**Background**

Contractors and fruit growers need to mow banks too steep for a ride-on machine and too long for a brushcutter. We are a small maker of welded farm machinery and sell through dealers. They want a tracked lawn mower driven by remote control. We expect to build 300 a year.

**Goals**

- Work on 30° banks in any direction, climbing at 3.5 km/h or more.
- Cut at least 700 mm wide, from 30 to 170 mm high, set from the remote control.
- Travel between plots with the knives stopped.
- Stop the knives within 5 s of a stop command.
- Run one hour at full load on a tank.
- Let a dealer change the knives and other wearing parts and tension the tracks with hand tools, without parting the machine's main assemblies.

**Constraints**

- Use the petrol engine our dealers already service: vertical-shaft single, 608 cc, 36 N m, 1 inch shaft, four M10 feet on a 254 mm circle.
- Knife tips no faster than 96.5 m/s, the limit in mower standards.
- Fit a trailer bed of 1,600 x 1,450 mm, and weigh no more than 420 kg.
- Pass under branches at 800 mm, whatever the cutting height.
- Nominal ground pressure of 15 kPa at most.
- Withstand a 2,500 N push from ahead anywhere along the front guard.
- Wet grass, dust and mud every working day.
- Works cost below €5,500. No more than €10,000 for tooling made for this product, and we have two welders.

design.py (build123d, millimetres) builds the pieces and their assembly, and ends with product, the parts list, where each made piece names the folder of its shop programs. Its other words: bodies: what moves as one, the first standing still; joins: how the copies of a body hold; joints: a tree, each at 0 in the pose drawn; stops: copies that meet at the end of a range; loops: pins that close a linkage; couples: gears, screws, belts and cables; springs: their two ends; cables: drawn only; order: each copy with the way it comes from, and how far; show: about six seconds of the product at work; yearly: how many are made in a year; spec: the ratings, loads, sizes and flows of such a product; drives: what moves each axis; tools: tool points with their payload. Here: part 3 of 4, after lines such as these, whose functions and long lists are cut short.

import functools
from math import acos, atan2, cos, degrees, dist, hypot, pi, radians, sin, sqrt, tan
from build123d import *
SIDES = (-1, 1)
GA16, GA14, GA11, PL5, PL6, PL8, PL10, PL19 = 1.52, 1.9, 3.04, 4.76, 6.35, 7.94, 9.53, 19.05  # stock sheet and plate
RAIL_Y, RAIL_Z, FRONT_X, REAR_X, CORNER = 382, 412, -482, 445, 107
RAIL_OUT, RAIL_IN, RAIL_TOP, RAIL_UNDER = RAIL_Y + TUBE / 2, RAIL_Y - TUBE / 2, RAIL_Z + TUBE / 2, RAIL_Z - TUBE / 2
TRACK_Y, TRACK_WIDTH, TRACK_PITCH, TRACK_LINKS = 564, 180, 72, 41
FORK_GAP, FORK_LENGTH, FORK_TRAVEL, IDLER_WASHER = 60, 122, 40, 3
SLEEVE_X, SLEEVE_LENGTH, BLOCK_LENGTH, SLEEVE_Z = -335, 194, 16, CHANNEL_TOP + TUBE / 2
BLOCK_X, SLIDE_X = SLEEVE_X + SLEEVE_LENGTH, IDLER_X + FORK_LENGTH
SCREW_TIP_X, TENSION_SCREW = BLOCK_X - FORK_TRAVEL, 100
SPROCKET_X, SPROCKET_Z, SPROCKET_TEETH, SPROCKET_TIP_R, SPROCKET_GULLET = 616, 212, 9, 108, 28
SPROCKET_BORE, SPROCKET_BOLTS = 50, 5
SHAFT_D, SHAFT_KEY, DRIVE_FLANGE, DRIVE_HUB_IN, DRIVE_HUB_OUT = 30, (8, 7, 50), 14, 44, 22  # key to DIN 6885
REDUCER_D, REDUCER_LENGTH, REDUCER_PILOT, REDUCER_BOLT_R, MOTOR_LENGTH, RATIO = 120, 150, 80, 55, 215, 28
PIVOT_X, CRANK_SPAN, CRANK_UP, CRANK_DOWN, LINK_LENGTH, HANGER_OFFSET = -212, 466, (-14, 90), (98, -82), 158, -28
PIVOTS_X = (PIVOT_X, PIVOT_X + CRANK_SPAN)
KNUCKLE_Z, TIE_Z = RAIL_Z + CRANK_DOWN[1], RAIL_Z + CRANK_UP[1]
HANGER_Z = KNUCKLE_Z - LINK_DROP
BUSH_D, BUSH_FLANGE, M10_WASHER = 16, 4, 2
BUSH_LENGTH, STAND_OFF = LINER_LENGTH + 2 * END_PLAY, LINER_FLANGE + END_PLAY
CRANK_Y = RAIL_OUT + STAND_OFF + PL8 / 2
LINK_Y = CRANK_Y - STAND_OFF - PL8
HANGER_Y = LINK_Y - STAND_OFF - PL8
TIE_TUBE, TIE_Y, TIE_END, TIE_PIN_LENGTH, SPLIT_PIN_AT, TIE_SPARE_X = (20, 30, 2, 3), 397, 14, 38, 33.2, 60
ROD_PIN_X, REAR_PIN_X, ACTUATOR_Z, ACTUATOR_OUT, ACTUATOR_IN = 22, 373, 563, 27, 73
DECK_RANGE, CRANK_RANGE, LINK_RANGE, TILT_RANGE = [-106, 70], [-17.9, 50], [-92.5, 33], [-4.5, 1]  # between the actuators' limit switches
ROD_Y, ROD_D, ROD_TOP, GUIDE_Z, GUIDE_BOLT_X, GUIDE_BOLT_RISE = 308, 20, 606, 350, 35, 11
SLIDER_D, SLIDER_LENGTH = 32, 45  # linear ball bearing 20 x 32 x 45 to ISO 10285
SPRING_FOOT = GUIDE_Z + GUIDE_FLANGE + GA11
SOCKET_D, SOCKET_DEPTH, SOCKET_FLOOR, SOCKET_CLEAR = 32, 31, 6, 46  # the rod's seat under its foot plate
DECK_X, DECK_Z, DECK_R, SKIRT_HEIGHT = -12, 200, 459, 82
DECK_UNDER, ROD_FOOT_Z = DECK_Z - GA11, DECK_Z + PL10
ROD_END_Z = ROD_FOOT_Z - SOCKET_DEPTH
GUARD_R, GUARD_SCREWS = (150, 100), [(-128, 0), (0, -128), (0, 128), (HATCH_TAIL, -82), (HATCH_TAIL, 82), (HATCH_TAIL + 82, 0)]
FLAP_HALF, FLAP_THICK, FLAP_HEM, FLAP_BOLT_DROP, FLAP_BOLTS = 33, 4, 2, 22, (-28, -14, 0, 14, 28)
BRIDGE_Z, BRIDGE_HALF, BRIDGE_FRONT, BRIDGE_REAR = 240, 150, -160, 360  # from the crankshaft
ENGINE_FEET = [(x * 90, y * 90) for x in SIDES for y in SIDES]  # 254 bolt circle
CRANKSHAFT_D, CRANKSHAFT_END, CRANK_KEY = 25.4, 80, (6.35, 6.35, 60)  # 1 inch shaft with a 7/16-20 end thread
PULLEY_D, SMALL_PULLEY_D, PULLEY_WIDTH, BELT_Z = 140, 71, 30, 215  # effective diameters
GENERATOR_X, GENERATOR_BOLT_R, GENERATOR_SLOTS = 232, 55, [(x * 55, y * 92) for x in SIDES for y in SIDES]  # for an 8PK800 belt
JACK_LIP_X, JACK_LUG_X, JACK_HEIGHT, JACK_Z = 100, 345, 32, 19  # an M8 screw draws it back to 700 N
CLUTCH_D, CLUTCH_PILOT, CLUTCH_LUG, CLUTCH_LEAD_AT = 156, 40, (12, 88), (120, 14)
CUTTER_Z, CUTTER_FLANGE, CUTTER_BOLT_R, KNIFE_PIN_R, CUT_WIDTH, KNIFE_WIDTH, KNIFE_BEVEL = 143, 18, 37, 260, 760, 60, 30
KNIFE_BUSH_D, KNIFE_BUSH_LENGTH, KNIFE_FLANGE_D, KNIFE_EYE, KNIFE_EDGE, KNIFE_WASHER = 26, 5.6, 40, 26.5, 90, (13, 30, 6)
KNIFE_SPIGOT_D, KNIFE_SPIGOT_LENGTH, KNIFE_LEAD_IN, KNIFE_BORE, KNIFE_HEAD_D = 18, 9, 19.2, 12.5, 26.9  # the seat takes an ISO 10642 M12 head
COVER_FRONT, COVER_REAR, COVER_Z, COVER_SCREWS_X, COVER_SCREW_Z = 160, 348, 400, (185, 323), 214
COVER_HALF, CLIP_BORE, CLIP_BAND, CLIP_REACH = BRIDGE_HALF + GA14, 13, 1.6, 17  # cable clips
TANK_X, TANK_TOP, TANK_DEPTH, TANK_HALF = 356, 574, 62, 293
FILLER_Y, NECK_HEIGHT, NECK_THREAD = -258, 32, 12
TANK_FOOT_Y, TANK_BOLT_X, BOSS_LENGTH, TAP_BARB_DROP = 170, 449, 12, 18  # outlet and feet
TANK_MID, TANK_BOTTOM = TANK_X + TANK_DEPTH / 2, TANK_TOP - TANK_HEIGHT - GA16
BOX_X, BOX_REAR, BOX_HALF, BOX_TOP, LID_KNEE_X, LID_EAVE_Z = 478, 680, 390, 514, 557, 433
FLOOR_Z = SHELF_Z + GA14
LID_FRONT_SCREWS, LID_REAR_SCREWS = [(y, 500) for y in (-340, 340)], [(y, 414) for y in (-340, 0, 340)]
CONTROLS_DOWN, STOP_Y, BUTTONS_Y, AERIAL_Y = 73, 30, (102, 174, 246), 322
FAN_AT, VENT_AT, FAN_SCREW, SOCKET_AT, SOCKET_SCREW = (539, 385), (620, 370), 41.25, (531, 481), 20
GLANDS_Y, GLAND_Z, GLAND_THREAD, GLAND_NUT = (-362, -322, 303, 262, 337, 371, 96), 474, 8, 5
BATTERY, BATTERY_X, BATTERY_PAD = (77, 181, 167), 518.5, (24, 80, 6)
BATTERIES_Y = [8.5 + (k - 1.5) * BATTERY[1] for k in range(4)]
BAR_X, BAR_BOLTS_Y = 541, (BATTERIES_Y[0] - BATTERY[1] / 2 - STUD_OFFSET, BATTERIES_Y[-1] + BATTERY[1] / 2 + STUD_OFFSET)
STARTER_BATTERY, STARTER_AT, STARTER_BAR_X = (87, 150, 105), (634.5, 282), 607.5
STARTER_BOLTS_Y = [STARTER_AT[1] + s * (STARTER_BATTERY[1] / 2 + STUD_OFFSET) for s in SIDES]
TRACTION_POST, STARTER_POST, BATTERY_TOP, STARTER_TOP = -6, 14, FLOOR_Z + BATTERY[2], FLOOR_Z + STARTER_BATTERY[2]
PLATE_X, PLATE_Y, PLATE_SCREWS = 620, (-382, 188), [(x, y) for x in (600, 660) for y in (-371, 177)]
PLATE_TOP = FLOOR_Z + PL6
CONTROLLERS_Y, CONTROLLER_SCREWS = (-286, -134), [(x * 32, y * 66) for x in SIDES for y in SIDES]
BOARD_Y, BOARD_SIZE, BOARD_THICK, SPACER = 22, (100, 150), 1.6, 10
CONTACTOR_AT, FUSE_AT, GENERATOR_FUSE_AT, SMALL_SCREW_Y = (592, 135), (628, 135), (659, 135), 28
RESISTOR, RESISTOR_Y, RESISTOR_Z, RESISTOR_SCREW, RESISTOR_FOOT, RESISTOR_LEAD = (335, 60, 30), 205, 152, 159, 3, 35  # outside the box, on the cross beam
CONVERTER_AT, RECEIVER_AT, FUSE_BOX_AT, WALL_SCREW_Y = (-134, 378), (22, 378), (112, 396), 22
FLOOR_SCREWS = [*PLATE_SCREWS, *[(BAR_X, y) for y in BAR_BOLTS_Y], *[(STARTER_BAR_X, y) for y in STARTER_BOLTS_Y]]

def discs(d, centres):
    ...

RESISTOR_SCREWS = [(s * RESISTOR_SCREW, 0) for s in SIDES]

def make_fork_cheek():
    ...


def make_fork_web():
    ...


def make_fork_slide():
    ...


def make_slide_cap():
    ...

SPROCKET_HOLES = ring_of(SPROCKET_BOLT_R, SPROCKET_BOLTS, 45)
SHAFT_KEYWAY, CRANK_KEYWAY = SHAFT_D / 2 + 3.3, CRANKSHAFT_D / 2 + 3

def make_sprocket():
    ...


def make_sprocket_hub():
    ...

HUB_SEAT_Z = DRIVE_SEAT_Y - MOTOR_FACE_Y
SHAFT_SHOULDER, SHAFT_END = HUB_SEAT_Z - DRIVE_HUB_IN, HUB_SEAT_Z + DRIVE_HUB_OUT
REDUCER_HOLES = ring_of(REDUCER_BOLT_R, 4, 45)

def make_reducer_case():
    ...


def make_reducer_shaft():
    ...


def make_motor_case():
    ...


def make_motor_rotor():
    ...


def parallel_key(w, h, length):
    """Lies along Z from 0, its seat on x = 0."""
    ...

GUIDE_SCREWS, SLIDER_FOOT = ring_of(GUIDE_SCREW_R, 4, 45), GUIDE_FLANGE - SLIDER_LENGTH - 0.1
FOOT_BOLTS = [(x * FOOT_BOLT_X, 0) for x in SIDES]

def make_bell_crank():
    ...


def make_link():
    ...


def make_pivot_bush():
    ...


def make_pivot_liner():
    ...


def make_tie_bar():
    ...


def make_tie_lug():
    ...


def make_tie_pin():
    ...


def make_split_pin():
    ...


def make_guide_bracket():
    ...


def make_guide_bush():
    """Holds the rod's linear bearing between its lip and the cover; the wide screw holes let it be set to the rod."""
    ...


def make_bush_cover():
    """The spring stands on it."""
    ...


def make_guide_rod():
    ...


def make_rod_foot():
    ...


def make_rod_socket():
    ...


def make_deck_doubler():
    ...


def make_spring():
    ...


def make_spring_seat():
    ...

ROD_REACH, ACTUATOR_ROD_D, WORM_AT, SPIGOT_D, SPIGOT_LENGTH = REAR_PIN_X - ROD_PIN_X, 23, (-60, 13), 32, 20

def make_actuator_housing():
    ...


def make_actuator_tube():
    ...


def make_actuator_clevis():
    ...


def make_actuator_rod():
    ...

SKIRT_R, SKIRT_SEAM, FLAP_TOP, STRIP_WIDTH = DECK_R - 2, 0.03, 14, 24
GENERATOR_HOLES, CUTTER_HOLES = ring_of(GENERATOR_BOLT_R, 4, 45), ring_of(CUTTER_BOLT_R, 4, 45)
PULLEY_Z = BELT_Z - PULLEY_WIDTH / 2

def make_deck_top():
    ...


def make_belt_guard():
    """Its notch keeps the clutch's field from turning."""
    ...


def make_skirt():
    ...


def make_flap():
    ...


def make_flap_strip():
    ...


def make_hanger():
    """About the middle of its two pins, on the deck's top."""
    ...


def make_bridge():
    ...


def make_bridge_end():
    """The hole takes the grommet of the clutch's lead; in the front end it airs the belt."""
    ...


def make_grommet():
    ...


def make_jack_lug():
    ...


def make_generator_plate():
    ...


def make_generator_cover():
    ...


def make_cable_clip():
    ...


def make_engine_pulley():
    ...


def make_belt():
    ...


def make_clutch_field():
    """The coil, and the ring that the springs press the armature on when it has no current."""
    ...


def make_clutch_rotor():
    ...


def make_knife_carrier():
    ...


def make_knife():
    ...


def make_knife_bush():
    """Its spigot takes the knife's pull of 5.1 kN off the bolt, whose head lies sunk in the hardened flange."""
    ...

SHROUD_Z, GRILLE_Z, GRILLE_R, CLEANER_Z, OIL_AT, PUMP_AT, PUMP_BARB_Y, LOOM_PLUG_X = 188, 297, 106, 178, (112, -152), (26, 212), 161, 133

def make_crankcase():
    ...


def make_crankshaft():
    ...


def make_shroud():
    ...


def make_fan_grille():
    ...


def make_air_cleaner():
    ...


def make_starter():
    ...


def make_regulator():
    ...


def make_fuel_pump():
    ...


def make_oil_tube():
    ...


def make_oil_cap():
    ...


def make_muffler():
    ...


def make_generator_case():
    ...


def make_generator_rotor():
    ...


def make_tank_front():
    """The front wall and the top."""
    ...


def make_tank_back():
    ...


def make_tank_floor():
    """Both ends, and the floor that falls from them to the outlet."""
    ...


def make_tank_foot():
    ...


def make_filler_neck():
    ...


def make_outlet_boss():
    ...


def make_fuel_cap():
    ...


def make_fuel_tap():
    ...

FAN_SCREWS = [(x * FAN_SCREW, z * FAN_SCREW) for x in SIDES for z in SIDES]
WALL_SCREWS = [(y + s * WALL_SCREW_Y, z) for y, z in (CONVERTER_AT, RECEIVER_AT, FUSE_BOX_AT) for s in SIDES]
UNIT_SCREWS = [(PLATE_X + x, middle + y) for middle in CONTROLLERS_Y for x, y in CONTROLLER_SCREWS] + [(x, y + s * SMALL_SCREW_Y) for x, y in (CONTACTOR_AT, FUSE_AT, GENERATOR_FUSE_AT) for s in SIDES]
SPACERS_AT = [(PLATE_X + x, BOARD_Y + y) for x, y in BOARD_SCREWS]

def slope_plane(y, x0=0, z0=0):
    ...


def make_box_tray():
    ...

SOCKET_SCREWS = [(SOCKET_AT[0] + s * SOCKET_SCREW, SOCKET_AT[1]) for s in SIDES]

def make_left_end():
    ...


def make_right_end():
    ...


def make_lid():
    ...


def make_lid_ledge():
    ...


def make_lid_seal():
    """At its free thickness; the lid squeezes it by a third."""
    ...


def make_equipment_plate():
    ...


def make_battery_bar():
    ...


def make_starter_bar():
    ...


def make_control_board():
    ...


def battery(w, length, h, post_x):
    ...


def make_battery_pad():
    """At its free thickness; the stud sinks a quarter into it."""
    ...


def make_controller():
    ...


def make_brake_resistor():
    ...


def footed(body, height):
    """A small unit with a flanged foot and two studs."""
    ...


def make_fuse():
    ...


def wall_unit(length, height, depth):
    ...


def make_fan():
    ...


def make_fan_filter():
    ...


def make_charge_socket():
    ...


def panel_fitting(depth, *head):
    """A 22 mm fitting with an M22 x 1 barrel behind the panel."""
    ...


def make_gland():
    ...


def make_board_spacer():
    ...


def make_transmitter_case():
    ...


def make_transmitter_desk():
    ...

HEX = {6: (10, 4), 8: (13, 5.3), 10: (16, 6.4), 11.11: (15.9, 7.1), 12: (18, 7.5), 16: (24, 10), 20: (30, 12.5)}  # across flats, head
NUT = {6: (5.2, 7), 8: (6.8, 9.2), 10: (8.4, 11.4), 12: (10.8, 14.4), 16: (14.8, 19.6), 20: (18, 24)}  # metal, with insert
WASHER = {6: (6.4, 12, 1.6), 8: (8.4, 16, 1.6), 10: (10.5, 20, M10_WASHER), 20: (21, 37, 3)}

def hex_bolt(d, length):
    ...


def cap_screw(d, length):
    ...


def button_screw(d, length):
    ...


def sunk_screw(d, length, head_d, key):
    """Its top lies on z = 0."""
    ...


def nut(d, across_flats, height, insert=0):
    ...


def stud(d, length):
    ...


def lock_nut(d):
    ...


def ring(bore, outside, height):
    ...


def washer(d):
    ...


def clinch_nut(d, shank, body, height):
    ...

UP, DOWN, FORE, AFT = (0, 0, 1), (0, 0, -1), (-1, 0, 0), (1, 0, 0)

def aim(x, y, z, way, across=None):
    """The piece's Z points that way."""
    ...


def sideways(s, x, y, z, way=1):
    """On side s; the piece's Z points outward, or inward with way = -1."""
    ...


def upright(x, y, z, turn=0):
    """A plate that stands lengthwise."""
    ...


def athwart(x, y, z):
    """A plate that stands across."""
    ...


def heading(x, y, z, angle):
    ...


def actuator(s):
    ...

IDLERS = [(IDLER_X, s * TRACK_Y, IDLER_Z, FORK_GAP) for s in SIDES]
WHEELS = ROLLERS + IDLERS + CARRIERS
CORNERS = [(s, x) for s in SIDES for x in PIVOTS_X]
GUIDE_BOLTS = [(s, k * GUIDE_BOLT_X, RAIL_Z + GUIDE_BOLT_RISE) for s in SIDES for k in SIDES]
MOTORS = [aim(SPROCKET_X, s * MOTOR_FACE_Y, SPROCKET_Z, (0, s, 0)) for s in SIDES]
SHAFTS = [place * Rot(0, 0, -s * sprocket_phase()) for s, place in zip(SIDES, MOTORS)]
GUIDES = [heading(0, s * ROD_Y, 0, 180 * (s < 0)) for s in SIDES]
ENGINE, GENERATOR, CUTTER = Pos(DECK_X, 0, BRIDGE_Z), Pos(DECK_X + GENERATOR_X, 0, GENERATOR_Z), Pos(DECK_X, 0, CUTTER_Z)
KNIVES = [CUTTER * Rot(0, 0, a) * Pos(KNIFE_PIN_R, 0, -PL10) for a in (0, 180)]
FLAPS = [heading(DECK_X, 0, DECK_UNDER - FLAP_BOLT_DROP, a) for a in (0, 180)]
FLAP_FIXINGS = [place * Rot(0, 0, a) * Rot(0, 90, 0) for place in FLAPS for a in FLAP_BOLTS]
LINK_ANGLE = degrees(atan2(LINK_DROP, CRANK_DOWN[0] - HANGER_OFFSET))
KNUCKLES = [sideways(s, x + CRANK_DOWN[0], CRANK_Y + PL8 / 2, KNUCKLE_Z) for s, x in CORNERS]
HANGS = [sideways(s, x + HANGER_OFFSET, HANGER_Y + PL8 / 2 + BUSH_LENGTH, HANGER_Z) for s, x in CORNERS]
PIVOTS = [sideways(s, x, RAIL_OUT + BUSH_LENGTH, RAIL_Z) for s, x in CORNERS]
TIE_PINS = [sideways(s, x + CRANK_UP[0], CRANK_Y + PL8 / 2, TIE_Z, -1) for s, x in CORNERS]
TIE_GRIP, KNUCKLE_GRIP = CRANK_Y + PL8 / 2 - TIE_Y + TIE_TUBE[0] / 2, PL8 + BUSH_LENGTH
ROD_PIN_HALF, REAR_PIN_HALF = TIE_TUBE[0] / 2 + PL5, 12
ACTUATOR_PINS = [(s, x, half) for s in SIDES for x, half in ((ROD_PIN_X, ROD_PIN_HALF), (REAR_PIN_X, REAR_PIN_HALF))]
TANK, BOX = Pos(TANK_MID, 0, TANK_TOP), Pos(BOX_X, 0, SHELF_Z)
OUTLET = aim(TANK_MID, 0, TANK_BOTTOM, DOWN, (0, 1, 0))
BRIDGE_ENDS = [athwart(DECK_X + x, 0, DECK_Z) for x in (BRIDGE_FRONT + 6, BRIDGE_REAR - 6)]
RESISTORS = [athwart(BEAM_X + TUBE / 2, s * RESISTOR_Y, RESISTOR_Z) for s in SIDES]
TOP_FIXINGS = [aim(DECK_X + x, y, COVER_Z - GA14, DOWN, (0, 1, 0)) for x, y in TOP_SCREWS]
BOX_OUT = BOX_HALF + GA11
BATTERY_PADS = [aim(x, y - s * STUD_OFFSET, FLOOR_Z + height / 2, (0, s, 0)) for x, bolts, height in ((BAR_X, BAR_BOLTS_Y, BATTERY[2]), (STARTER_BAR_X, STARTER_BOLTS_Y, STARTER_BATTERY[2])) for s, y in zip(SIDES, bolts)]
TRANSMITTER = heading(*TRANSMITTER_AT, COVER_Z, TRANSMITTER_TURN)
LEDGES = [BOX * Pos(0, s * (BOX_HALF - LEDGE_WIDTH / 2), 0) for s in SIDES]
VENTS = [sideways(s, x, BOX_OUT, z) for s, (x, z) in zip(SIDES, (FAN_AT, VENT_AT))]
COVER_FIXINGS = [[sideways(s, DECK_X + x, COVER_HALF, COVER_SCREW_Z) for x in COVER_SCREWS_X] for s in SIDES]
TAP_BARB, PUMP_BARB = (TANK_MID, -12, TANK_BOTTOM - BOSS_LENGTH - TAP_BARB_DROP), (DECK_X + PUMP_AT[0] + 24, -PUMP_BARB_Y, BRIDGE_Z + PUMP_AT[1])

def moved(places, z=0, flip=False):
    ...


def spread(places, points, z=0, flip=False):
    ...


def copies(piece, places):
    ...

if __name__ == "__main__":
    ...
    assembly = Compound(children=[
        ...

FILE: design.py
        *copies(make_fork_cheek(), [upright(x, y + e * (gap + PL6) / 2, z) for x, y, z, gap in IDLERS for e in SIDES]),  # Fork cheek
        *copies(make_fork_web(), [athwart(SLIDE_X - PL8 / 2, s * TRACK_Y, SLEEVE_Z) for s in SIDES]),  # Fork web
        *copies(make_fork_slide(), [Pos(SLIDE_X, s * TRACK_Y, SLEEVE_Z) for s in SIDES]),  # Fork slide
        *copies(make_slide_cap(), [athwart(SCREW_TIP_X - PL6 / 2, s * TRACK_Y, SLEEVE_Z) for s in SIDES]),  # Slide cap
        *copies(hex_bolt(16, TENSION_SCREW), [athwart(SCREW_TIP_X + TENSION_SCREW, s * TRACK_Y, SLEEVE_Z) for s in SIDES]),  # Tension screw
        *copies(nut(16, HEX[16][0], NUT[16][0]), [athwart(BLOCK_X + BLOCK_LENGTH, s * TRACK_Y, SLEEVE_Z) for s in SIDES]),  # Tension nut

        *copies(make_reducer_case(), MOTORS),  # Reducer case
        *copies(make_motor_case(), MOTORS),  # Motor case
        *copies(make_motor_rotor(), MOTORS),  # Motor rotor
        *copies(make_reducer_shaft(), SHAFTS),  # Reducer shaft
        *copies(washer(10), spread(MOTORS, REDUCER_HOLES, PL10)),  # Reducer washer
        *copies(hex_bolt(10, 25), spread(MOTORS, REDUCER_HOLES, PL10 + M10_WASHER)),  # Reducer bolt
        *copies(parallel_key(*SHAFT_KEY), spread(SHAFTS, [(SHAFT_D / 2 - 4, 0)], SHAFT_SHOULDER + 6)),  # Shaft key
        *copies(make_sprocket_hub(), moved(SHAFTS, HUB_SEAT_Z)),  # Sprocket hub
        *copies(make_sprocket(), moved(SHAFTS, HUB_SEAT_Z + PL19 / 2)),  # Sprocket
        *copies(hex_bolt(10, 30), spread(SHAFTS, SPROCKET_HOLES, HUB_SEAT_Z + PL19)),  # Sprocket bolt
        *copies(washer(20), moved(SHAFTS, SHAFT_END)),  # Hub washer
        *copies(lock_nut(20), moved(SHAFTS, SHAFT_END + WASHER[20][2])),  # Hub nut
        *copies(make_brake_resistor(), RESISTORS),  # Brake resistor
        *copies(cap_screw(5, 10), spread(RESISTORS, RESISTOR_SCREWS, RESISTOR_FOOT)),  # Resistor screw

        Pos(DECK_X, 0, DECK_Z - GA11 / 2) * make_deck_top(),  # Deck top-1
        Pos(DECK_X, 0, DECK_UNDER) * make_skirt(),  # Skirt-1
        *copies(make_hanger(), [upright(PIVOT_X + HANGER_OFFSET + CRANK_SPAN / 2, s * HANGER_Y, DECK_Z) for s in SIDES]),  # Hanger
        *copies(make_deck_doubler(), moved(GUIDES, DECK_UNDER - PL5 / 2)),  # Deck doubler
        *copies(clinch_nut(6, 8.7, 11, 4), [Pos(DECK_X + x, y, DECK_Z) for x, y in GUARD_SCREWS]),  # Guard nut
        Pos(DECK_X, 0, DECK_UNDER - GA14 / 2) * make_belt_guard(),  # Belt guard-1
        *copies(hex_bolt(6, 10), [aim(DECK_X + x, y, DECK_UNDER - GA14, DOWN) for x, y in GUARD_SCREWS]),  # Guard bolt
        ENGINE * make_bridge(),  # Bridge-1
        *copies(make_bridge_end(), BRIDGE_ENDS),  # Bridge end
        BRIDGE_ENDS[1] * Pos(*CLUTCH_LEAD_AT) * make_grommet(),  # Grommet-1
        athwart(DECK_X + JACK_LUG_X + PL8 / 2, 0, BRIDGE_Z) * make_jack_lug(),  # Jack lug-1
        *copies(make_flap(), FLAPS),  # Flap
        *copies(make_flap_strip(), FLAPS),  # Flap strip
        *copies(button_screw(6, 16), moved(FLAP_FIXINGS, SKIRT_R + FLAP_THICK + GA14)),  # Flap screw
        *copies(lock_nut(6), moved(FLAP_FIXINGS, SKIRT_R - GA11 - 0.04, True)),  # Flap nut
        *copies(make_rod_foot(), moved(GUIDES, DECK_Z + PL10 / 2)),  # Rod foot
        *copies(make_rod_socket(), moved(GUIDES, ROD_END_Z)),  # Rod socket

        *copies(hex_bolt(8, 30), spread(GUIDES, FOOT_BOLTS, ROD_FOOT_Z)),  # Foot bolt
        *copies(lock_nut(8), spread(GUIDES, FOOT_BOLTS, DECK_UNDER - PL5, True)),  # Foot nut
        *copies(make_guide_rod(), moved(GUIDES, ROD_END_Z)),  # Guide rod
        *copies(hex_bolt(12, 25), moved(GUIDES, ROD_END_Z - SOCKET_FLOOR, True)),  # Rod bolt
        *copies(lock_nut(16), moved(GUIDES, ROD_TOP + GA11)),  # Rod nut
        *copies(make_spring(), moved(GUIDES, SPRING_FOOT)),  # Spring
        *copies(make_spring_seat(), moved(GUIDES, ROD_TOP + GA11 / 2)),  # Spring seat
        *copies(make_guide_bracket(), moved(GUIDES, GUIDE_Z)),  # Guide bracket
        *copies(make_guide_bush(), moved(GUIDES, GUIDE_Z)),  # Guide bush
        *copies(ring(ROD_D + 0.05, SLIDER_D, SLIDER_LENGTH), moved(GUIDES, GUIDE_Z + SLIDER_FOOT)),  # Linear bearing
        *copies(make_bush_cover(), moved(GUIDES, SPRING_FOOT - GA11 / 2)),  # Bush cover
        *copies(cap_screw(6, 20), spread(GUIDES, GUIDE_SCREWS, SPRING_FOOT)),  # Bush screw
        *copies(hex_bolt(8, 70), [sideways(s, x, RAIL_OUT, z) for s, x, z in GUIDE_BOLTS]),  # Guide bolt
        *copies(lock_nut(8), [sideways(s, x, RAIL_IN - PL6, z, -1) for s, x, z in GUIDE_BOLTS]),  # Guide nut

        ENGINE * make_crankcase(),  # Crankcase-1
        ENGINE * make_crankshaft(),  # Crankshaft-1
        ENGINE * make_shroud(),  # Shroud-1
        ENGINE * Pos(0, 0, GRILLE_Z) * make_fan_grille(),  # Fan grille-1
        ENGINE * make_air_cleaner(),  # Air cleaner-1
        ENGINE * make_starter(),  # Starter-1
        ENGINE * make_regulator(),  # Regulator-1
        ENGINE * make_fuel_pump(),  # Fuel pump-1
        ENGINE * Pos(*OIL_AT) * make_oil_tube(),  # Oil tube-1
        ENGINE * Pos(*OIL_AT) * make_oil_cap(),  # Oil cap-1
        ENGINE * make_muffler(),  # Muffler-1
        *copies(hex_bolt(10, 30), spread([ENGINE], ENGINE_FEET, -PL6, True)),  # Engine bolt
        Pos(DECK_X + CRANK_KEYWAY - 0.3 - CRANK_KEY[1], 0, PULLEY_Z + PULLEY_WIDTH - 4 - CRANK_KEY[2]) * parallel_key(*CRANK_KEY),  # Crank key-1
        Pos(DECK_X, 0, BELT_Z) * make_engine_pulley(),  # Engine pulley-1
        Pos(DECK_X, 0, BELT_Z) * make_belt(),  # Belt-1
        CUTTER * make_clutch_field(),  # Clutch field-1
        CUTTER * make_clutch_rotor(),  # Clutch rotor-1
        CUTTER * Pos(0, 0, -PL10 / 2) * make_knife_carrier(),  # Knife carrier-1
        *copies(hex_bolt(10, 25), spread([CUTTER], CUTTER_HOLES, -PL10, True)),  # Carrier bolt
        *copies(hex_bolt(11.11, 38.1), moved([CUTTER], 0, True)),  # Centre bolt
        *copies(make_knife(), moved(KNIVES, -(KNIFE_BUSH_LENGTH + PL5) / 2)),  # Knife
        *copies(make_knife_bush(), moved(KNIVES, -KNIFE_BUSH_LENGTH)),  # Knife bush
        *copies(sunk_screw(12, 40, KNIFE_HEAD_D, 8), moved(KNIVES, -KNIFE_BUSH_LENGTH - BUSH_FLANGE, True)),  # Knife bolt
        *copies(ring(*KNIFE_WASHER), moved(KNIVES, PL10)),  # Knife washer
        *copies(lock_nut(12), moved(KNIVES, PL10 + KNIFE_WASHER[2])),  # Knife nut
        GENERATOR * make_generator_case(),  # Generator case-1
        GENERATOR * make_generator_rotor(),  # Generator rotor-1
        GENERATOR * Pos(0, 0, -PL5) * make_generator_plate(),  # Generator plate-1
        *copies(hex_bolt(8, 20), spread([GENERATOR], GENERATOR_HOLES, -PL5, True)),  # Generator bolt
        *copies(washer(6), spread([GENERATOR], GENERATOR_SLOTS)),  # Slot washer
        *copies(hex_bolt(6, 16), spread([GENERATOR], GENERATOR_SLOTS, WASHER[6][2])),  # Slot bolt
        athwart(DECK_X + JACK_LUG_X + PL8, 0, BRIDGE_Z + JACK_Z) * hex_bolt(8, 40),  # Jack screw-1
        Pos(DECK_X, 0, COVER_Z) * make_generator_cover(),  # Generator cover-1
        *copies(make_cable_clip(), COVER_FIXINGS[1] + TOP_FIXINGS),  # Cable clip
        *copies(button_screw(6, 12), moved(TOP_FIXINGS, -GA14, True)),  # Clip screw
        *copies(lock_nut(6), moved(TOP_FIXINGS, CLIP_BAND)),  # Clip nut
        *copies(button_screw(6, 10), COVER_FIXINGS[0] + moved(COVER_FIXINGS[1], CLIP_BAND)),  # Cover screw
        TRANSMITTER * make_transmitter_case(),  # Transmitter case-1
        TRANSMITTER * make_transmitter_desk(),  # Transmitter desk-1

        *copies(make_bell_crank(), [upright(x, s * CRANK_Y, RAIL_Z) for s, x in CORNERS]),  # Bell crank
        *copies(make_link(), [upright(x + HANGER_OFFSET, s * LINK_Y, HANGER_Z, LINK_ANGLE) for s, x in CORNERS]),  # Link
        *copies(make_pivot_bush(), moved(PIVOTS, 0, True) + moved(KNUCKLES, -KNUCKLE_GRIP) + moved(HANGS, 0, True)),  # Pivot bush
        *copies(make_pivot_liner(), moved(PIVOTS, STAND_OFF - BUSH_LENGTH) + moved(KNUCKLES, -PL8 - STAND_OFF, True) + moved(HANGS, STAND_OFF - BUSH_LENGTH)),  # Pivot liner
        *copies(button_screw(10, 80), moved(PIVOTS, BUSH_FLANGE)),  # Pivot bolt
        *copies(hex_bolt(10, 40), KNUCKLES + moved(HANGS, BUSH_FLANGE)),  # Link bolt
        *copies(washer(10), [sideways(s, x, RAIL_IN, RAIL_Z, -1) for s, x in CORNERS]),  # Pivot washer
        *copies(lock_nut(10), [sideways(s, x, RAIL_IN - M10_WASHER, RAIL_Z, -1) for s, x in CORNERS] + moved(KNUCKLES, -KNUCKLE_GRIP - BUSH_FLANGE, True) + moved(HANGS, -KNUCKLE_GRIP, True)),  # Pivot nut
        *copies(make_tie_bar(), [Pos(PIVOT_X + CRANK_UP[0] - TIE_END, s * TIE_Y, TIE_Z) for s in SIDES]),  # Tie bar
        *copies(make_tie_lug(), [upright(ROD_PIN_X, s * TIE_Y + e * (TIE_TUBE[0] + PL5) / 2, ACTUATOR_Z) for s in SIDES for e in SIDES]),  # Tie lug
        *copies(make_tie_pin(), TIE_PINS),  # Tie pin
        *copies(washer(10), moved(TIE_PINS, TIE_GRIP + 0.05)),  # Pin washer
        *copies(make_split_pin(), [place * athwart(0, 0, SPLIT_PIN_AT) for place in TIE_PINS]),  # Split pin
        *copies(make_actuator_housing(), [actuator(s) for s in SIDES]),  # Actuator housing
        *copies(make_actuator_tube(), [actuator(s) for s in SIDES]),  # Actuator tube
        *copies(make_actuator_clevis(), [actuator(s) for s in SIDES]),  # Actuator clevis
        *copies(make_actuator_rod(), [actuator(s) for s in SIDES]),  # Actuator rod
        *copies(hex_bolt(10, 45), [sideways(s, ROD_PIN_X, TIE_Y + ROD_PIN_HALF, ACTUATOR_Z) for s in SIDES]),  # Actuator bolt
        *copies(hex_bolt(10, 40), [sideways(s, REAR_PIN_X, TIE_Y + REAR_PIN_HALF, ACTUATOR_Z) for s in SIDES]),  # Clevis bolt
        *copies(lock_nut(10), [sideways(s, x, TIE_Y - half, ACTUATOR_Z, -1) for s, x, half in ACTUATOR_PINS]),  # Actuator nut

        TANK * make_tank_front(),  # Tank front-1
        TANK * athwart((TANK_DEPTH - GA16) / 2, 0, 0) * make_tank_back(),  # Tank back-1
        TANK * make_tank_floor(),  # Tank floor-1
        *copies(make_tank_foot(), [Pos(TANK_X + TANK_DEPTH, s * TANK_FOOT_Y, RAIL_TOP) for s in SIDES]),  # Tank foot
        Pos(TANK_MID, FILLER_Y, TANK_TOP) * make_filler_neck(),  # Filler neck-1
        OUTLET * make_outlet_boss(),  # Outlet boss-1
        Pos(TANK_MID, FILLER_Y, TANK_TOP + NECK_HEIGHT) * make_fuel_cap(),  # Fuel cap-1
        OUTLET * Pos(0, 0, BOSS_LENGTH) * make_fuel_tap(),  # Fuel tap-1
        *copies(ring(9, 10.6, 7), moved([aim(*TAP_BARB, (0, -1, 0)), aim(*PUMP_BARB, AFT)], 2)),  # Hose clip
        *copies(hex_bolt(8, 65), [Pos(TANK_BOLT_X, s * TANK_FOOT_Y, RAIL_TOP + GA11) for s in SIDES]),  # Tank bolt
        *copies(lock_nut(8), [aim(TANK_BOLT_X, s * TANK_FOOT_Y, RAIL_UNDER, DOWN) for s in SIDES]),  # Tank nut

        BOX * make_box_tray(),  # Box tray-1
        BOX * upright(0, -BOX_HALF - GA11 / 2, 0) * make_left_end(),  # Left end-1
        BOX * upright(0, BOX_HALF + GA11 / 2, 0) * make_right_end(),  # Right end-1
        *copies(make_lid_ledge(), LEDGES),  # Lid ledge
        *copies(make_lid_seal(), LEDGES),  # Lid seal
        BOX * make_lid(),  # Lid-1
        *copies(clinch_nut(5, 6.4, 8.7, 2), [athwart(BOX_X + GA14, y, z) for y, z in LID_FRONT_SCREWS] + [aim(BOX_REAR - GA14, y, z, FORE) for y, z in LID_REAR_SCREWS]),  # Lid nut
        *copies(button_screw(5, 8), [aim(BOX_X - GA14, y, z, FORE) for y, z in LID_FRONT_SCREWS] + [athwart(BOX_REAR + GA14, y, z) for y, z in LID_REAR_SCREWS]),  # Lid screw
        Pos(PLATE_X, 0, FLOOR_Z + PL6 / 2) * make_equipment_plate(),  # Equipment plate-1
        *copies(cap_screw(6, 16), [Pos(x, y, PLATE_TOP) for x, y in PLATE_SCREWS]),  # Plate screw
        *copies(battery(*BATTERY, TRACTION_POST), [Pos(BATTERY_X, y, FLOOR_Z) for y in BATTERIES_Y]),  # Traction battery
        Pos(BAR_X, sum(BAR_BOLTS_Y) / 2, BATTERY_TOP) * make_battery_bar(),  # Battery bar-1
        *copies(stud(6, 190), [Pos(BAR_X, y, BATTERY_TOP + 13) for y in BAR_BOLTS_Y]),  # Battery stud
        *copies(lock_nut(6), [Pos(BAR_X, y, BATTERY_TOP + GA11) for y in BAR_BOLTS_Y]),  # Battery nut
        Pos(*STARTER_AT, FLOOR_Z) * battery(*STARTER_BATTERY, STARTER_POST),  # Starter battery-1
        heading(STARTER_BAR_X, STARTER_AT[1], STARTER_TOP, 180) * make_starter_bar(),  # Starter bar-1
        *copies(cap_screw(6, 120), [Pos(STARTER_BAR_X, y, STARTER_TOP + GA11) for y in STARTER_BOLTS_Y]),  # Starter bolt
        *copies(make_battery_pad(), BATTERY_PADS),  # Battery pad
        *copies(make_controller(), [Pos(PLATE_X, y, PLATE_TOP) for y in CONTROLLERS_Y]),  # Motor controller
        Pos(*CONTACTOR_AT, PLATE_TOP) * footed(discs(42, [(0, 0)]), 58),  # Contactor-1
        Pos(*FUSE_AT, PLATE_TOP) * make_fuse(),  # Fuse-1
        Pos(*GENERATOR_FUSE_AT, PLATE_TOP) * make_fuse(),  # Generator fuse-1
        *copies(cap_screw(4, 10), [Pos(x, y, PLATE_TOP + 4) for x, y in UNIT_SCREWS]),  # Unit screw
        *copies(make_board_spacer(), [Pos(x, y, PLATE_TOP) for x, y in SPACERS_AT]),  # Board spacer
        Pos(PLATE_X, BOARD_Y, PLATE_TOP + SPACER) * make_control_board(),  # Control board-1
        *copies(button_screw(3, 6), [Pos(x, y, PLATE_TOP + SPACER + BOARD_THICK) for x, y in SPACERS_AT]),  # Board screw
        aim(BOX_REAR - GA14, *CONVERTER_AT, FORE) * wall_unit(100, 44, 30),  # Converter-1
        aim(BOX_REAR - GA14, *RECEIVER_AT, FORE) * wall_unit(62, 36, 18),  # Receiver-1
        aim(BOX_REAR - GA14, *FUSE_BOX_AT, FORE) * wall_unit(76, 36, 26),  # Fuse box-1
        *copies(button_screw(4, 8), [athwart(BOX_REAR, y, z) for y, z in WALL_SCREWS]),  # Wall screw
        sideways(-1, FAN_AT[0], BOX_HALF, FAN_AT[1], -1) * make_fan(),  # Fan-1
        *copies(make_fan_filter(), VENTS),  # Fan filter
        *copies(button_screw(4, 16), spread(VENTS[:1], FAN_SCREWS, 4)),  # Fan screw
        *copies(button_screw(4, 10), spread(VENTS[1:], FAN_SCREWS, 4)),  # Vent screw
        *copies(clinch_nut(4, 5.4, 7.9, 2), spread(VENTS[1:], FAN_SCREWS, -GA11, True)),  # Vent nut
        sideways(-1, SOCKET_AT[0], BOX_OUT, SOCKET_AT[1]) * make_charge_socket(),  # Charge socket-1
        *copies(button_screw(3, 8), [sideways(-1, x, BOX_OUT + 3, z) for x, z in SOCKET_SCREWS]),  # Socket screw
        *copies(make_gland(), [aim(BOX_X, y, GLAND_Z, FORE) for y in GLANDS_Y]),  # Gland
        *copies(nut(20, 26, GLAND_NUT), [athwart(BOX_X + GA14, y, GLAND_Z) for y in GLANDS_Y]),  # Gland nut
        Location(slope_plane(STOP_Y)) * panel_fitting(44, (30, 0), (30, 9, 1), (24, 9), (24, 16), (32, 17), (32, 25, 2), (0, 26)),  # Stop button-1
        *copies(panel_fitting(32, (25, 0), (25, 1), (21, 2.5), (17, 2.5), (17, 1.8), (0, 1.8)), [Location(slope_plane(y)) for y in BUTTONS_Y]),  # Push button
        Location(slope_plane(AERIAL_Y)) * panel_fitting(20, (30, 0), (30, 4, 2), (0, 4.5)),  # Aerial-1
        *copies(nut(22, 25, 4), moved([Location(slope_plane(y)) for y in (STOP_Y, *BUTTONS_Y, AERIAL_Y)], -GA14, True)),  # Panel nut
    ])


# The product's lists

def n(name, *numbers):
    return [f"{name}-{k}" for k in numbers or (1,)]


def run(name, count, after=0):
    return n(name, *range(after + 1, after + count + 1))


def share(name, each, k):
    """The k-th lot of that many copies."""
    return run(name, each, each * k)


def ones(*names, k=0):
    return [f"{name}-{k + 1}" for name in names]


def made(material, finish, *names, **more):
    return {name: {"folder": name.lower().replace(" ", "_"), "material": material, "finish": finish, **more} for name in names}


def standard(size, *names, finish="zinc steel"):
    return {name: {"bought": size, "finish": finish} for name in names}


def bought(what, finish, grams, material="steel", threads=None, **more):
    return {"bought": what, "finish": finish, "material": material, "grams": grams, **({"threads": threads} if threads else {}), **more}


def tapped(d, pitch, points, z0, z1, male=False):
    return [{"male": male, "d": d, "pitch": pitch, "from": [x, y, z0], "to": [x, y, z1]} for x, y in points or [(0, 0)]]


def lengthwise(d, pitch, x0, x1, male=False):
    return [{"male": male, "d": d, "pitch": pitch, "from": [x0, 0, 0], "to": [x1, 0, 0]}]


TUBE_THREAD, CLEVIS_THREAD = (SPIGOT_D, 1.5, -130, SPIGOT_LENGTH - 130), (SPIGOT_D, 1.5, -27, -27 - SPIGOT_LENGTH)
STEEL, SHEET, BLACK, BLACKENED, ZINC, YELLOW_ZINC = "mild steel S235", "steel DC01", "black paint", "blackened steel", "zinc steel", "#c9b26b zinc steel"
ENGINE_NAME = "petrol motor: single-cylinder engine 608 cc 12 kW, vertical shaft, electric start, 36 N m, governed to 2300 rpm"
GEARMOTOR_NAME = "brushless motor 48 V 1500 W with Hall sensors, 8 N m spring brake and 28:1 planetary reducer"
ACTUATOR_NAME = "linear actuator 12 V 48 W 3000 N, 5 mm/s, stroke 100, self-locking worm and lead screw, limit switches and position potentiometer"
GENERATOR_NAME = "alternator 48 V 60 A with rectifier, regulator for a float charge at 54.6 V, and 8PK 71 pulley"
CLUTCH_NAME = "electromagnetic mower clutch 12 V 40 W, 110 N m, with a 12 N m spring brake, for a 1 inch crankshaft"  # it stops the cutter's 0.16 kg m2 in 3.2 s
TRANSMITTER_NAME = "two-stick radio transmitter 2.4 GHz with its own battery"
ENGINE_PARTS = ("Crankcase", "Shroud", "Fan grille", "Air cleaner", "Starter", "Regulator", "Fuel pump", "Oil tube", "Oil cap", "Muffler")

PIECES = {
    **made(STEEL, BLACK, "Left rail", "Right rail", "Pivot sleeve", "Bolt sleeve", "Bumper cap", "Corner rail", "Front rail", "Rear rail", "Front post", "Outrigger", "Rear post", "Post cap", "Cross beam", "Roller channel", "Carrier lug",
           "Motor gusset", "Jack lug", "Tension sleeve", "Shelf", "Shelf rib", "Shelf gusset", "Left bracket", "Right bracket", "Stay plate", "Generator cover", "Deck doubler", "Rod socket",
           "Fork cheek", "Fork web", "Fork slide", "Slide cap", "Idler disc", "Deck top", "Skirt", "Hanger", "Bridge", "Bridge end", "Flap strip", "Rod foot", "Guide bracket",
           "Generator plate", "Tie bar", "Tie lug", "Tank foot", "Filler neck", "Outlet boss", "Left end", "Right end", "Battery bar", "Starter bar"),
    **made(STEEL, BLACK, "Tension block", threads=lengthwise(16, 2, 0, BLOCK_LENGTH)),
    **made("structural steel S355", BLACK, "Bell crank", "Link", "Knife carrier", "Motor plate", "Idler hub", "Bumper bar", "Bumper elbow", "Bumper end", "Bumper stay"),
    **made("structural steel S355", ZINC, "Roller hub", "Roller disc"),
    **made(SHEET, BLACK, "Belt guard", "Tank front", "Tank back", "Tank floor", "Box tray", "Lid", "Lid ledge"),
    **made(STEEL, ZINC, "Spring seat", "Bush cover"),
    **made("free-cutting steel 11SMnPb30", ZINC, "Collar"),
    **made("steel C45", ZINC, "Roller axle", "Short axle", "Tie pin", "Knife bush"),
    **made("steel C45", BLACK, "Sprocket", "Sprocket hub"),
    **made("hardened shaft steel", "chrome", "Guide rod"),
    **made("wear steel 450 HB", BLACK, "Knife"),
    **made("cast iron", BLACKENED, "Engine pulley"),
    **made("stainless steel 303", "stainless steel", "Pivot bush"),
    **made("aluminium 6061-T6", BLACK, "Guide bush"),
    **made("acetal (POM)", "black plastic", "Carrier roller"),
    **made("rubber EPDM", "black rubber", "Flap"),
    **made("spring steel", ZINC, "Spring"),
    **made("aluminium 5052-H32", "aluminium", "Equipment plate"),
    **made("FR4", "green plastic", "Control board"),
    # Bolts are class 8.8, the knife bolts 10.9. Every screw that goes into a tapped hole or a clinch nut is set with thread locker.
    **standard("ISO4017 M6x10", "Guard bolt"), **standard("ISO4017 M6x16", "Slot bolt"), **standard("ISO4017 M8x20", "Generator bolt"), **standard("ISO4017 M8x30", "Foot bolt", finish=BLACKENED),
    **standard("ISO4017 M8x40", "Jack screw"), **standard("ISO4017 M8x65", "Tank bolt"), **standard("ISO4017 M8x70", "Bumper bolt"), **standard("ISO4017 M8x70", "Guide bolt", finish=BLACKENED),
    **standard("ISO4017 M10x25", "Axle bolt", "Reducer bolt", "Carrier bolt", finish=YELLOW_ZINC), **standard("ISO4017 M10x30", "Sprocket bolt", "Engine bolt"),
    **standard("ISO4017 M10x40", "Link bolt", finish=YELLOW_ZINC), **standard("ISO4017 M10x45", "Actuator bolt", finish=BLACKENED), **standard("ISO4017 M10x40", "Clevis bolt", finish=BLACKENED),
    **standard("ISO4017 M12x25", "Rod bolt"), **standard("ISO10642 M12x40", "Knife bolt"), **standard("ISO4017 M16x100", "Tension screw", finish=BLACKENED),
    **standard("ISO7380 M3x6", "Board screw"), **standard("ISO7380 M3x8", "Socket screw"), **standard("ISO7380 M4x8", "Wall screw"), **standard("ISO7380 M4x10", "Vent screw"), **standard("ISO7380 M4x16", "Fan screw"),
    **standard("ISO7380 M5x8", "Lid screw"), **standard("ISO7380 M6x10", "Cover screw"), **standard("ISO7380 M6x12", "Clip screw"), **standard("ISO7380 M6x16", "Flap screw"), **standard("ISO7380 M10x80", "Pivot bolt", finish=YELLOW_ZINC),
    **standard("ISO4762 M4x10", "Unit screw"), **standard("ISO4762 M5x10", "Resistor screw"), **standard("ISO4762 M6x16", "Plate screw"), **standard("ISO4762 M6x20", "Bush screw"), **standard("ISO4762 M6x120", "Starter bolt"), **standard("ROD M6x190", "Battery stud"),
    **standard("ISO7040 M6", "Flap nut", "Battery nut", "Clip nut"), **standard("ISO7040 M8", "Bumper nut", "Foot nut", "Guide nut", "Tank nut"), **standard("ISO7040 M10", "Pivot nut", "Actuator nut"),
    **standard("ISO7040 M12", "Knife nut"), **standard("ISO7040 M16", "Rod nut"), **standard("ISO7040 M20", "Hub nut"), **standard("ISO4032 M16", "Tension nut", finish=BLACKENED),
    **standard("ISO7089 M6", "Slot washer"), **standard("ISO7089 M8", "Bumper washer"), **standard("ISO7089 M10", "Axle washer", "Reducer washer", "Pivot washer", "Pin washer"), **standard("ISO7089 M20", "Hub washer"),
    **standard("CLINCH M4", "Vent nut"), **standard("CLINCH M5", "Lid nut"), **standard("CLINCH M6", "Shelf nut", "Guard nut"),
    "Track": bought("rubber track belt 180 x 72 x 41 with steel cords and cores", "#3c3c3e rubber", 25400, "rubber NR"),
    "Inner ring": bought("ball bearing 6204-2RS C3, sealed, 20 x 47 x 14", "steel", 32),
    "Outer ring": bought("ball bearing 6204-2RS C3, sealed, 20 x 47 x 14", "steel", 74),
    "Linear bearing": bought("self-aligning linear ball bearing 20 x 32 x 45, greased, with a wiper seal at each end, 2.2 kN", "steel", 70),
    "Pivot liner": bought("flanged plain bearing 16 x 18 x 9, bronze lined with PTFE, runs dry", "bronze", 6, "bronze"),
    "Belt": bought("V-ribbed belt 8PK800", "black rubber", 130, "rubber CR"),
    "Clutch field": bought(CLUTCH_NAME, ZINC, 1900),
    "Clutch rotor": bought(CLUTCH_NAME, ZINC, 3100, "steel", tapped(10, 1.5, CUTTER_HOLES, 0, CUTTER_FLANGE)),
    "Grommet": bought("grommet 5 x 12 for 3 mm sheet", "black rubber", 1, "rubber CR"),
    "Crankcase": bought(ENGINE_NAME, "aluminium", 20500, "aluminium", tapped(10, 1.5, ENGINE_FEET, 0, 28)),
    "Crankshaft": bought(ENGINE_NAME, BLACKENED, 8500, "steel", tapped(11.11, 1.27, None, -CRANKSHAFT_END, 36 - CRANKSHAFT_END)),
    "Shroud": bought(ENGINE_NAME, "#38383b plastic", 1100, "PA6-GF30"),
    "Fan grille": bought(ENGINE_NAME, "#2c2c2e plastic", 150, "PA6-GF30"),
    "Air cleaner": bought(ENGINE_NAME, "#38383b plastic", 600, "PA6-GF30"),
    "Starter": bought(ENGINE_NAME, BLACK, 1900),
    "Regulator": bought(ENGINE_NAME, "aluminium", 120, "aluminium"),
    "Fuel pump": bought(ENGINE_NAME, "black plastic", 70, "PA6-GF30"),
    "Oil tube": bought(ENGINE_NAME, "black plastic", 80, "PA6"),
    "Oil cap": bought(ENGINE_NAME, "yellow plastic", 20, "PA6"),
    "Muffler": bought(ENGINE_NAME, BLACK, 2000),
    "Generator case": bought(GENERATOR_NAME, "aluminium", 3800, "aluminium", tapped(8, 1.25, GENERATOR_HOLES, 0, 18)),
    "Generator rotor": bought(GENERATOR_NAME, ZINC, 2700),
    "Reducer case": bought(GEARMOTOR_NAME, BLACK, 5000, "steel", tapped(10, 1.5, REDUCER_HOLES, 0, -22)),
    "Reducer shaft": bought(GEARMOTOR_NAME, "steel", 2800, "steel", tapped(20, 2.5, None, SHAFT_END - 2, SHAFT_END + 30, True)),
    "Motor case": bought(GEARMOTOR_NAME, "aluminium", 4700, "aluminium"),
    "Motor rotor": bought(GEARMOTOR_NAME, "steel", 2500),
    "Actuator housing": bought(ACTUATOR_NAME, "#2c2c2e paint", 1500, "aluminium", lengthwise(*TUBE_THREAD) + lengthwise(*CLEVIS_THREAD)),
    "Actuator tube": bought(ACTUATOR_NAME, "aluminium", 300, "aluminium", lengthwise(*TUBE_THREAD, True)),
    "Actuator clevis": bought(ACTUATOR_NAME, "aluminium", 100, "aluminium", lengthwise(*CLEVIS_THREAD, True)),
    "Actuator rod": bought(ACTUATOR_NAME, "aluminium", 300, "aluminium"),
    "Transmitter case": bought(TRANSMITTER_NAME, "#e02838 plastic", 1100, "PA6"),
    "Transmitter desk": bought(TRANSMITTER_NAME, "black plastic", 400, "PA6"),
    "Cable clip": bought("rubber-lined cable clip DIN 3016, 13 x 12", ZINC, 8),
    "Knife washer": bought("heavy washer DIN 7349, 13 x 30 x 6, 200 HV", ZINC, 27),
    "Hose clip": bought("spring band hose clip, 9 x 7", ZINC, 1.3),
    "Lid seal": bought("self-adhesive EPDM foam tape 8 x 3", "black rubber", 1, "foam"),
    "Idler washer": bought("washer DIN 440 11 x 34 x 3", ZINC, 19),
    "Shaft key": bought("parallel key DIN 6885 A 8 x 7 x 50", "steel", 21),
    "Crank key": bought("parallel key 6.35 x 6.35 x 60", "steel", 18),
    "Centre bolt": bought("hexagon bolt 7/16-20 UNF x 1 1/2, grade 8", YELLOW_ZINC, 41, "steel", tapped(11.11, 1.27, None, 0, -38.1, True)),
    "Split pin": bought("split pin ISO 1234 2.5 x 28", ZINC, 0.6),
    "Fuel cap": bought("spill-proof fuel cap M48 x 2 with its NBR gasket; its vent is a check valve that lets air in, and a relief valve that opens at 15 kPa", "#3a9be0 paint", 85, "aluminium", tapped(48, 2, None, -8, 0)),
    "Fuel tap": bought("fuel tap M10 x 1 with strainer", ZINC, 60, "zinc", tapped(10, 1, None, 0, -9, True)),
    "Traction battery": bought("sealed lead-acid battery 12 V 20 Ah", "dark grey plastic", 6200, "ABS"),
    "Battery pad": bought("self-adhesive EPDM foam pad 80 x 24 x 6", "black rubber", 2, "foam"),
    "Starter battery": bought("sealed lead-acid starter battery 12 V 9 Ah", "black plastic", 2900, "ABS"),
    "Motor controller": bought("brushless motor controller 48 V 70 A with brake output, 56 V brake chopper, input for the resistor's thermal switch, and pre-charge from its key input", "aluminium", 750, "aluminium"),
    "Brake resistor": bought("aluminium-housed resistor 3.9 ohm 500 W, IP65, with a thermal switch and its lead", "aluminium", 1100, "aluminium"),
    "Contactor": bought("contactor 48 V 150 A, coil 12 V 6 W", "black plastic", 330, "PA6-GF30"),
    "Fuse": bought("fuse 58 V 125 A in its holder", "black plastic", 60, "PA6-GF30"),
    "Generator fuse": bought("fuse 58 V 70 A in its holder", "black plastic", 60, "PA6-GF30"),
    "Fuse box": bought("blade fuse box 58 V with fuses of 10 A, 10 A and 20 A", "black plastic", 70, "PA6-GF30", tapped(4, 0.7, [(s * WALL_SCREW_Y, 0) for s in SIDES], 0, 10)),
    "Converter": bought("DC converter 48 V to 13.8 V 15 A with enable input", "aluminium", 280, "aluminium", tapped(4, 0.7, [(s * WALL_SCREW_Y, 0) for s in SIDES], 0, 10)),
    "Receiver": bought("radio receiver 2.4 GHz 5 V 0.5 W with fail-safe", "black plastic", 40, "ABS", tapped(4, 0.7, [(s * WALL_SCREW_Y, 0) for s in SIDES], 0, 10)),
    "Fan": bought("fan 92 x 25, 12 V 3 W", "black plastic", 95, "PBT-GF30", tapped(4, 0.7, FAN_SCREWS, 0, 25)),
    "Fan filter": bought("fan filter 92 mm", "#48484a plastic", 20, "ABS"),
    "Charge socket": bought("charging socket 58 V 10 A with dust flap", "black plastic", 20, "PA6"),
    "Gland": bought("cable gland M20 x 1.5, IP68, with a sealing insert to suit its cables", "black plastic", 12, "PA6", tapped(20, 1.5, None, 0, -GLAND_THREAD, True)),
    "Gland nut": bought("gland lock nut M20 x 1.5, 26 x 5", "black plastic", 2, "PA6", tapped(20, 1.5, None, 0, GLAND_NUT)),
    "Stop button": bought("emergency stop button 22 mm, 2 NC, 10 A", "red plastic", 55, "PA6", tapped(22, 1, None, 0, -14, True)),
    "Push button": bought("latching push button 22 mm, two poles, 20 A at 12 V and 2 A at 60 V", "stainless steel", 30, "stainless steel", tapped(22, 1, None, 0, -14, True)),
    "Aerial": bought("puck aerial 2.4 GHz", "dark grey plastic", 20, "ASA", tapped(22, 1, None, 0, -14, True)),
    "Panel nut": bought("panel nut M22 x 1", "nickel", 6, "brass", tapped(22, 1, None, 0, 4)),
    "Board spacer": bought("hexagon spacer M3 x 10, male and female", "brass", 2, "brass", tapped(3, 0.5, None, 0, -6, True) + tapped(3, 0.5, None, SPACER, 3)),
}

BODIES, JOINS, JOINTS, LOOPS, COUPLES, DRIVES, STOPS, ORDER = {"frame": ones("Left rail")}, [], [], [], [], [], [], []
ACROSS, NAMES = [0, 1, 0], ("left", "right")


def join(how, first, *others):
    JOINS.extend([first, other, how] for other in others)


def joint(name, kind, on, at, axis, parts, **more):
    BODIES[name] = parts
    JOINTS.append({"name": name, "type": kind, "on": on, "moves": name, "at": list(at), "axis": list(axis), **more})

def put(parts, way=None, travel=150, **more):
    return {"put": parts, **({"from": list(way), "travel": travel} if way else {}), **more}


def by_way(parts, *moves):
    return {"put": parts, "path": [list(move) for move in moves]}


def group(name, *steps):
    return {"group": name, "steps": list(steps)}


def out(s):
    return (0, s, 0)


# Welds are MIG fillets; the tank is TIG welded all round.
for k in (0, 1):
    side, bracket = ones(f"{NAMES[k].title()} rail", f"{NAMES[k].title()} bracket")
    corner, post, outrigger, rear, cap, channel, plate, sleeve, block, rib = ones("Corner rail", "Front post", "Outrigger", "Rear post", "Post cap", "Roller channel", "Motor plate", "Tension sleeve", "Tension block", "Shelf gusset", k=k)
    join("weld", side, corner, post, rear, bracket, *share("Pivot sleeve", 2, k), *share("Bolt sleeve", 2, k))
    join("weld", corner, "Front rail-1")
    join("weld", rear, cap, "Rear rail-1", "Cross beam-1", "Shelf-1")
    join("weld", outrigger, post, channel)
    join("weld", plate, channel, "Cross beam-1", "Shelf-1")
    join("weld", *ones("Motor gusset", k=k), plate, "Cross beam-1")
    join("weld", channel, sleeve, *share("Carrier lug", 2, k))
    join("weld", sleeve, block)
    join("weld", rib, "Cross beam-1", "Shelf-1")
    first, second = share("Bumper elbow", 2, k)
    join("weld", first, "Bumper bar-1", second)
    join("weld", *ones("Bumper end", "Bumper cap", k=k), second)
    join("weld", *ones("Bumper stay", "Stay plate", k=k), "Bumper bar-1")
    join("weld", *ones("Fork web", "Fork slide", k=k), *share("Fork cheek", 2, k))
    join("weld", *ones("Fork slide", "Slide cap", k=k))
    join("weld", *ones("Tie bar", k=k), *share("Tie lug", 2, k))
    join("weld", *ones("Rod foot", "Rod socket", k=k))
    join("weld", *ones("Lid ledge", k=k), *ones(f"{NAMES[k].title()} end"))
    join("glue", *ones("Lid ledge", "Lid seal", k=k))
    join("glue", f"Battery pad-{k + 1}", f"Traction battery-{3 * k + 1}")
    join("glue", f"Battery pad-{k + 3}", "Starter battery-1")
    join("press", *ones("Idler hub", "Idler disc", k=k))
    join("press", *ones("Reducer shaft", "Shaft key", k=k))
join("weld", "Front rail-1", *run("Bolt sleeve", 4, 4))
join("weld", "Rear rail-1", *run("Bolt sleeve", 2, 8))
join("weld", "Shelf rib-1", "Cross beam-1", "Shelf-1")
join("weld", "Deck top-1", "Skirt-1", "Bridge-1", *run("Hanger", 2), *run("Deck doubler", 2))
join("weld", "Bridge-1", "Jack lug-1", *run("Bridge end", 2))
join("weld", "Tank front-1", "Tank back-1", "Filler neck-1")
join("weld", "Tank floor-1", "Tank front-1", "Tank back-1", "Outlet boss-1")
join("weld", "Tank back-1", *run("Tank foot", 2))
join("weld", "Box tray-1", "Left end-1", "Right end-1")
join("press", "Shelf-1", *run("Shelf nut", len(FLOOR_SCREWS)))
join("press", "Box tray-1", *run("Lid nut", 5))
join("press", "Right end-1", *run("Vent nut", 4))
join("press", "Deck top-1", *run("Guard nut", len(GUARD_SCREWS)))
join("press", "Crankshaft-1", "Crank key-1")
join("rests", "Transmitter case-1", "Generator cover-1")  # only parked there; at work it is in the operator's hands

# Running gear
HUBS = run("Roller hub", 8) + run("Idler hub", 2) + run("Carrier roller", 2)
AXLES = run("Roller axle", 8) + run("Short axle", 4)
WHEEL_NAMES = [f"{side} roller {k + 1}" for side in NAMES for k in range(4)] + [f"{side} {what}" for what in ("idler", "carrier roller") for side in NAMES]
WHEEL_SIDES, WHEEL_TREADS = [0] * 4 + [1] * 4 + [0, 1] * 2, n("Roller disc", *range(1, 16, 2)) + run("Idler disc", 2) + run("Carrier roller", 2)
for k, (s, side) in enumerate(zip(SIDES, NAMES)):
    at = (SPROCKET_X, s * TRACK_Y, SPROCKET_Z)
    joint(f"{side} sprocket", "hinge", "frame", at, ACROSS, ones("Reducer shaft", "Shaft key", "Sprocket hub", "Sprocket", "Hub washer", "Hub nut", k=k) + share("Sprocket bolt", SPROCKET_BOLTS, k))
    joint(f"{side} motor", "hinge", "frame", at, ACROSS, ones("Motor rotor", k=k))
    COUPLES.append({"follows": f"{side} motor", "drive": f"{side} sprocket", "ratio": RATIO, "between": ones("Motor rotor", "Reducer shaft", k=k), "unit": True})
    DRIVES.append({"joint": f"{side} sprocket", "by": ones("Motor case", "Motor rotor", k=k), "rated": 125, "peak": 250, "speed": 640, "brake": True})  # 4.77 N m x 28 x 0.94
    # The lock nut is slackened before the screw is turned, and both screw and fork go 29 mm further as the track stretches
    joint(f"{side} tension screw", "screw", "frame", (BLOCK_X, s * TRACK_Y, SLEEVE_Z), AFT, ones("Tension screw", "Tension nut", k=k), pitch=2, range=[0, (FORK_TRAVEL + BLOCK_LENGTH + 1) * 180], comes_out=True)
    fork = ones("Fork web", "Fork slide", "Slide cap", "Short axle", k=k) + share("Fork cheek", 2, k) + share("Idler washer", 2, k) + [c for name in ("Inner ring", "Collar", "Axle washer", "Axle bolt") for c in share(name, 2, 8 + k)]
    joint(f"{side} fork", "slide", "frame", (SLEEVE_X, s * TRACK_Y, SLEEVE_Z), AFT, fork, range=[0, FORK_TRAVEL], after={f"{side} tension screw": FORK_TRAVEL * 180})  # only the taut track keeps it against the screw's tip
    STOPS.append({"joint": f"{side} fork", "at": FORK_TRAVEL, "between": ones("Slide cap", "Tension block", k=k)})
for w, (name, wheel, k) in enumerate(zip(WHEEL_NAMES, WHEELS, WHEEL_SIDES)):
    rims = share("Roller disc", 2, w) if w < 8 else ones("Idler disc", k=k) if w < 10 else []
    joint(name, "hinge", f"{NAMES[k]} fork" if "idler" in name else "frame", wheel[:3], ACROSS, [HUBS[w], *rims, *share("Outer ring", 2, w)])
    COUPLES.append({"follows": name, "drive": f"{NAMES[k]} sprocket", "between": [WHEEL_TREADS[w], f"Sprocket-{k + 1}"], "belt": f"Track-{k + 1}"})
    for seat, outer in zip(rims if w < 8 else [HUBS[w]] * 2, share("Outer ring", 2, w)):
        join("press", seat, outer)
    join("press", HUBS[w], *(rims if w < 8 else []))
    join("press", AXLES[w], *share("Inner ring", 2, w), *share("Collar", 2, w))

# Deck and cutter
DECK_PARTS = [*ones("Deck top", "Skirt", "Bridge", "Jack lug", "Jack screw", "Grommet", *ENGINE_PARTS, "Clutch field", "Belt", "Belt guard", "Generator case", "Generator plate", "Generator cover"),
              *ones("Transmitter case", "Transmitter desk"), "Hose clip-2",
              *[c for name in ("Hanger", "Bridge end", "Flap", "Flap strip", "Deck doubler", "Rod foot", "Rod socket", "Guide rod", "Rod bolt", "Rod nut", "Spring seat", "Clip screw", "Clip nut") for c in run(name, 2)],
              *[c for name in ("Foot bolt", "Foot nut", "Engine bolt", "Generator bolt", "Slot washer", "Slot bolt", "Cover screw", "Cable clip") for c in run(name, 4)],
              *run("Guard nut", len(GUARD_SCREWS)), *run("Guard bolt", len(GUARD_SCREWS)), *run("Flap screw", 10), *run("Flap nut", 10), *run("Pivot bush", 4, 8), *run("Pivot nut", 4, 8), *run("Link bolt", 4, 4)]
joint("deck", "slide", "frame", (0, -ROD_Y, GUIDE_Z), UP, DECK_PARTS, range=DECK_RANGE)
joint("cutter", "hinge", "deck", (DECK_X, 0, BRIDGE_Z), DOWN, ones("Crankshaft", "Crank key", "Engine pulley", "Clutch rotor", "Knife carrier", "Centre bolt") + run("Carrier bolt", 4)
      + [c for name in ("Knife bush", "Knife bolt", "Knife washer", "Knife nut") for c in run(name, 2)])
joint("generator", "hinge", "deck", (DECK_X + GENERATOR_X, 0, BRIDGE_Z), DOWN, ones("Generator rotor"))
COUPLES.append({"follows": "generator", "drive": "cutter", "between": ones("Generator rotor", "Engine pulley"), "belt": "Belt-1"})
DRIVES.append({"joint": "cutter", "by": ones("Crankcase", "Crankshaft"), "rated": 36, "peak": 36, "speed": 13800, "brake": True})  # the brake is the clutch's
for k, place in enumerate(KNIVES):
    joint(f"knife {k + 1}", "hinge", "cutter", place.position, UP, ones("Knife", k=k), holds_by="load")  # it swings freely, and only its own speed flings it out

# Lift. At its top the links lie at 22 degrees: each linear bearing then takes 1.1 kN from the side, and each actuator pushes with 1.4 kN.
for c, (s, x) in enumerate(CORNERS):
    name = f"{NAMES[c // 2]} {('front', 'rear')[c % 2]}"
    crank = ones("Bell crank", "Tie pin", "Pin washer", "Split pin", "Link bolt", "Pivot liner", k=c) + ones("Pivot bush", "Pivot nut", k=4 + c)
    liners = n("Pivot liner", 5 + c, 9 + c)
    joint(f"{name} crank", "hinge", "frame", (x, s * CRANK_Y, RAIL_Z), ACROSS, crank, range=CRANK_RANGE)
    joint(f"{name} link", "hinge", f"{name} crank", (x + CRANK_DOWN[0], s * LINK_Y, KNUCKLE_Z), ACROSS, ones("Link", k=c) + liners, range=LINK_RANGE)
    LOOPS.append({"between": [f"{name} link", "deck"], "at": [x + HANGER_OFFSET, s * LINK_Y, HANGER_Z], "axis": ACROSS})
    join("press", *ones("Bell crank", "Tie pin", "Pivot liner", k=c))
    join("press", *ones("Link", k=c), *liners)
for k, (s, side) in enumerate(zip(SIDES, NAMES)):
    front, rear = ([x + CRANK_UP[0], s * TIE_Y, TIE_Z] for x in PIVOTS_X)
    joint(f"{side} tie bar", "hinge", f"{side} front crank", front, ACROSS, ones("Tie bar", k=k) + share("Tie lug", 2, k) + ones("Actuator bolt", k=k) + ones("Actuator nut", k=2 * k), range=[-CRANK_RANGE[1], -CRANK_RANGE[0]])
    joint(f"{side} actuator", "hinge", "frame", (REAR_PIN_X, s * TIE_Y, ACTUATOR_Z), ACROSS, ones("Actuator housing", "Actuator tube", "Actuator clevis", "Clevis bolt", k=k) + ones("Actuator nut", k=2 * k + 1), range=TILT_RANGE)
    joint(f"{side} lift", "slide", f"{side} actuator", (ROD_PIN_X, s * TIE_Y, ACTUATOR_Z), FORE, ones("Actuator rod", k=k), range=[-ACTUATOR_IN, ACTUATOR_OUT],
          holds_by=ones("Actuator housing", "Actuator rod", k=k))
    LOOPS.append({"between": [f"{side} tie bar", f"{side} rear crank"], "at": rear, "axis": ACROSS})
    LOOPS.append({"between": [f"{side} lift", f"{side} tie bar"], "at": [ROD_PIN_X, s * TIE_Y, ACTUATOR_Z], "axis": ACROSS})
    DRIVES.append({"joint": f"{side} lift", "by": ones("Actuator housing", "Actuator rod", k=k), "rated": 3000, "peak": 3000, "speed": 5, "brake": True})

# Order of assembly
BOTH = list(enumerate(SIDES))
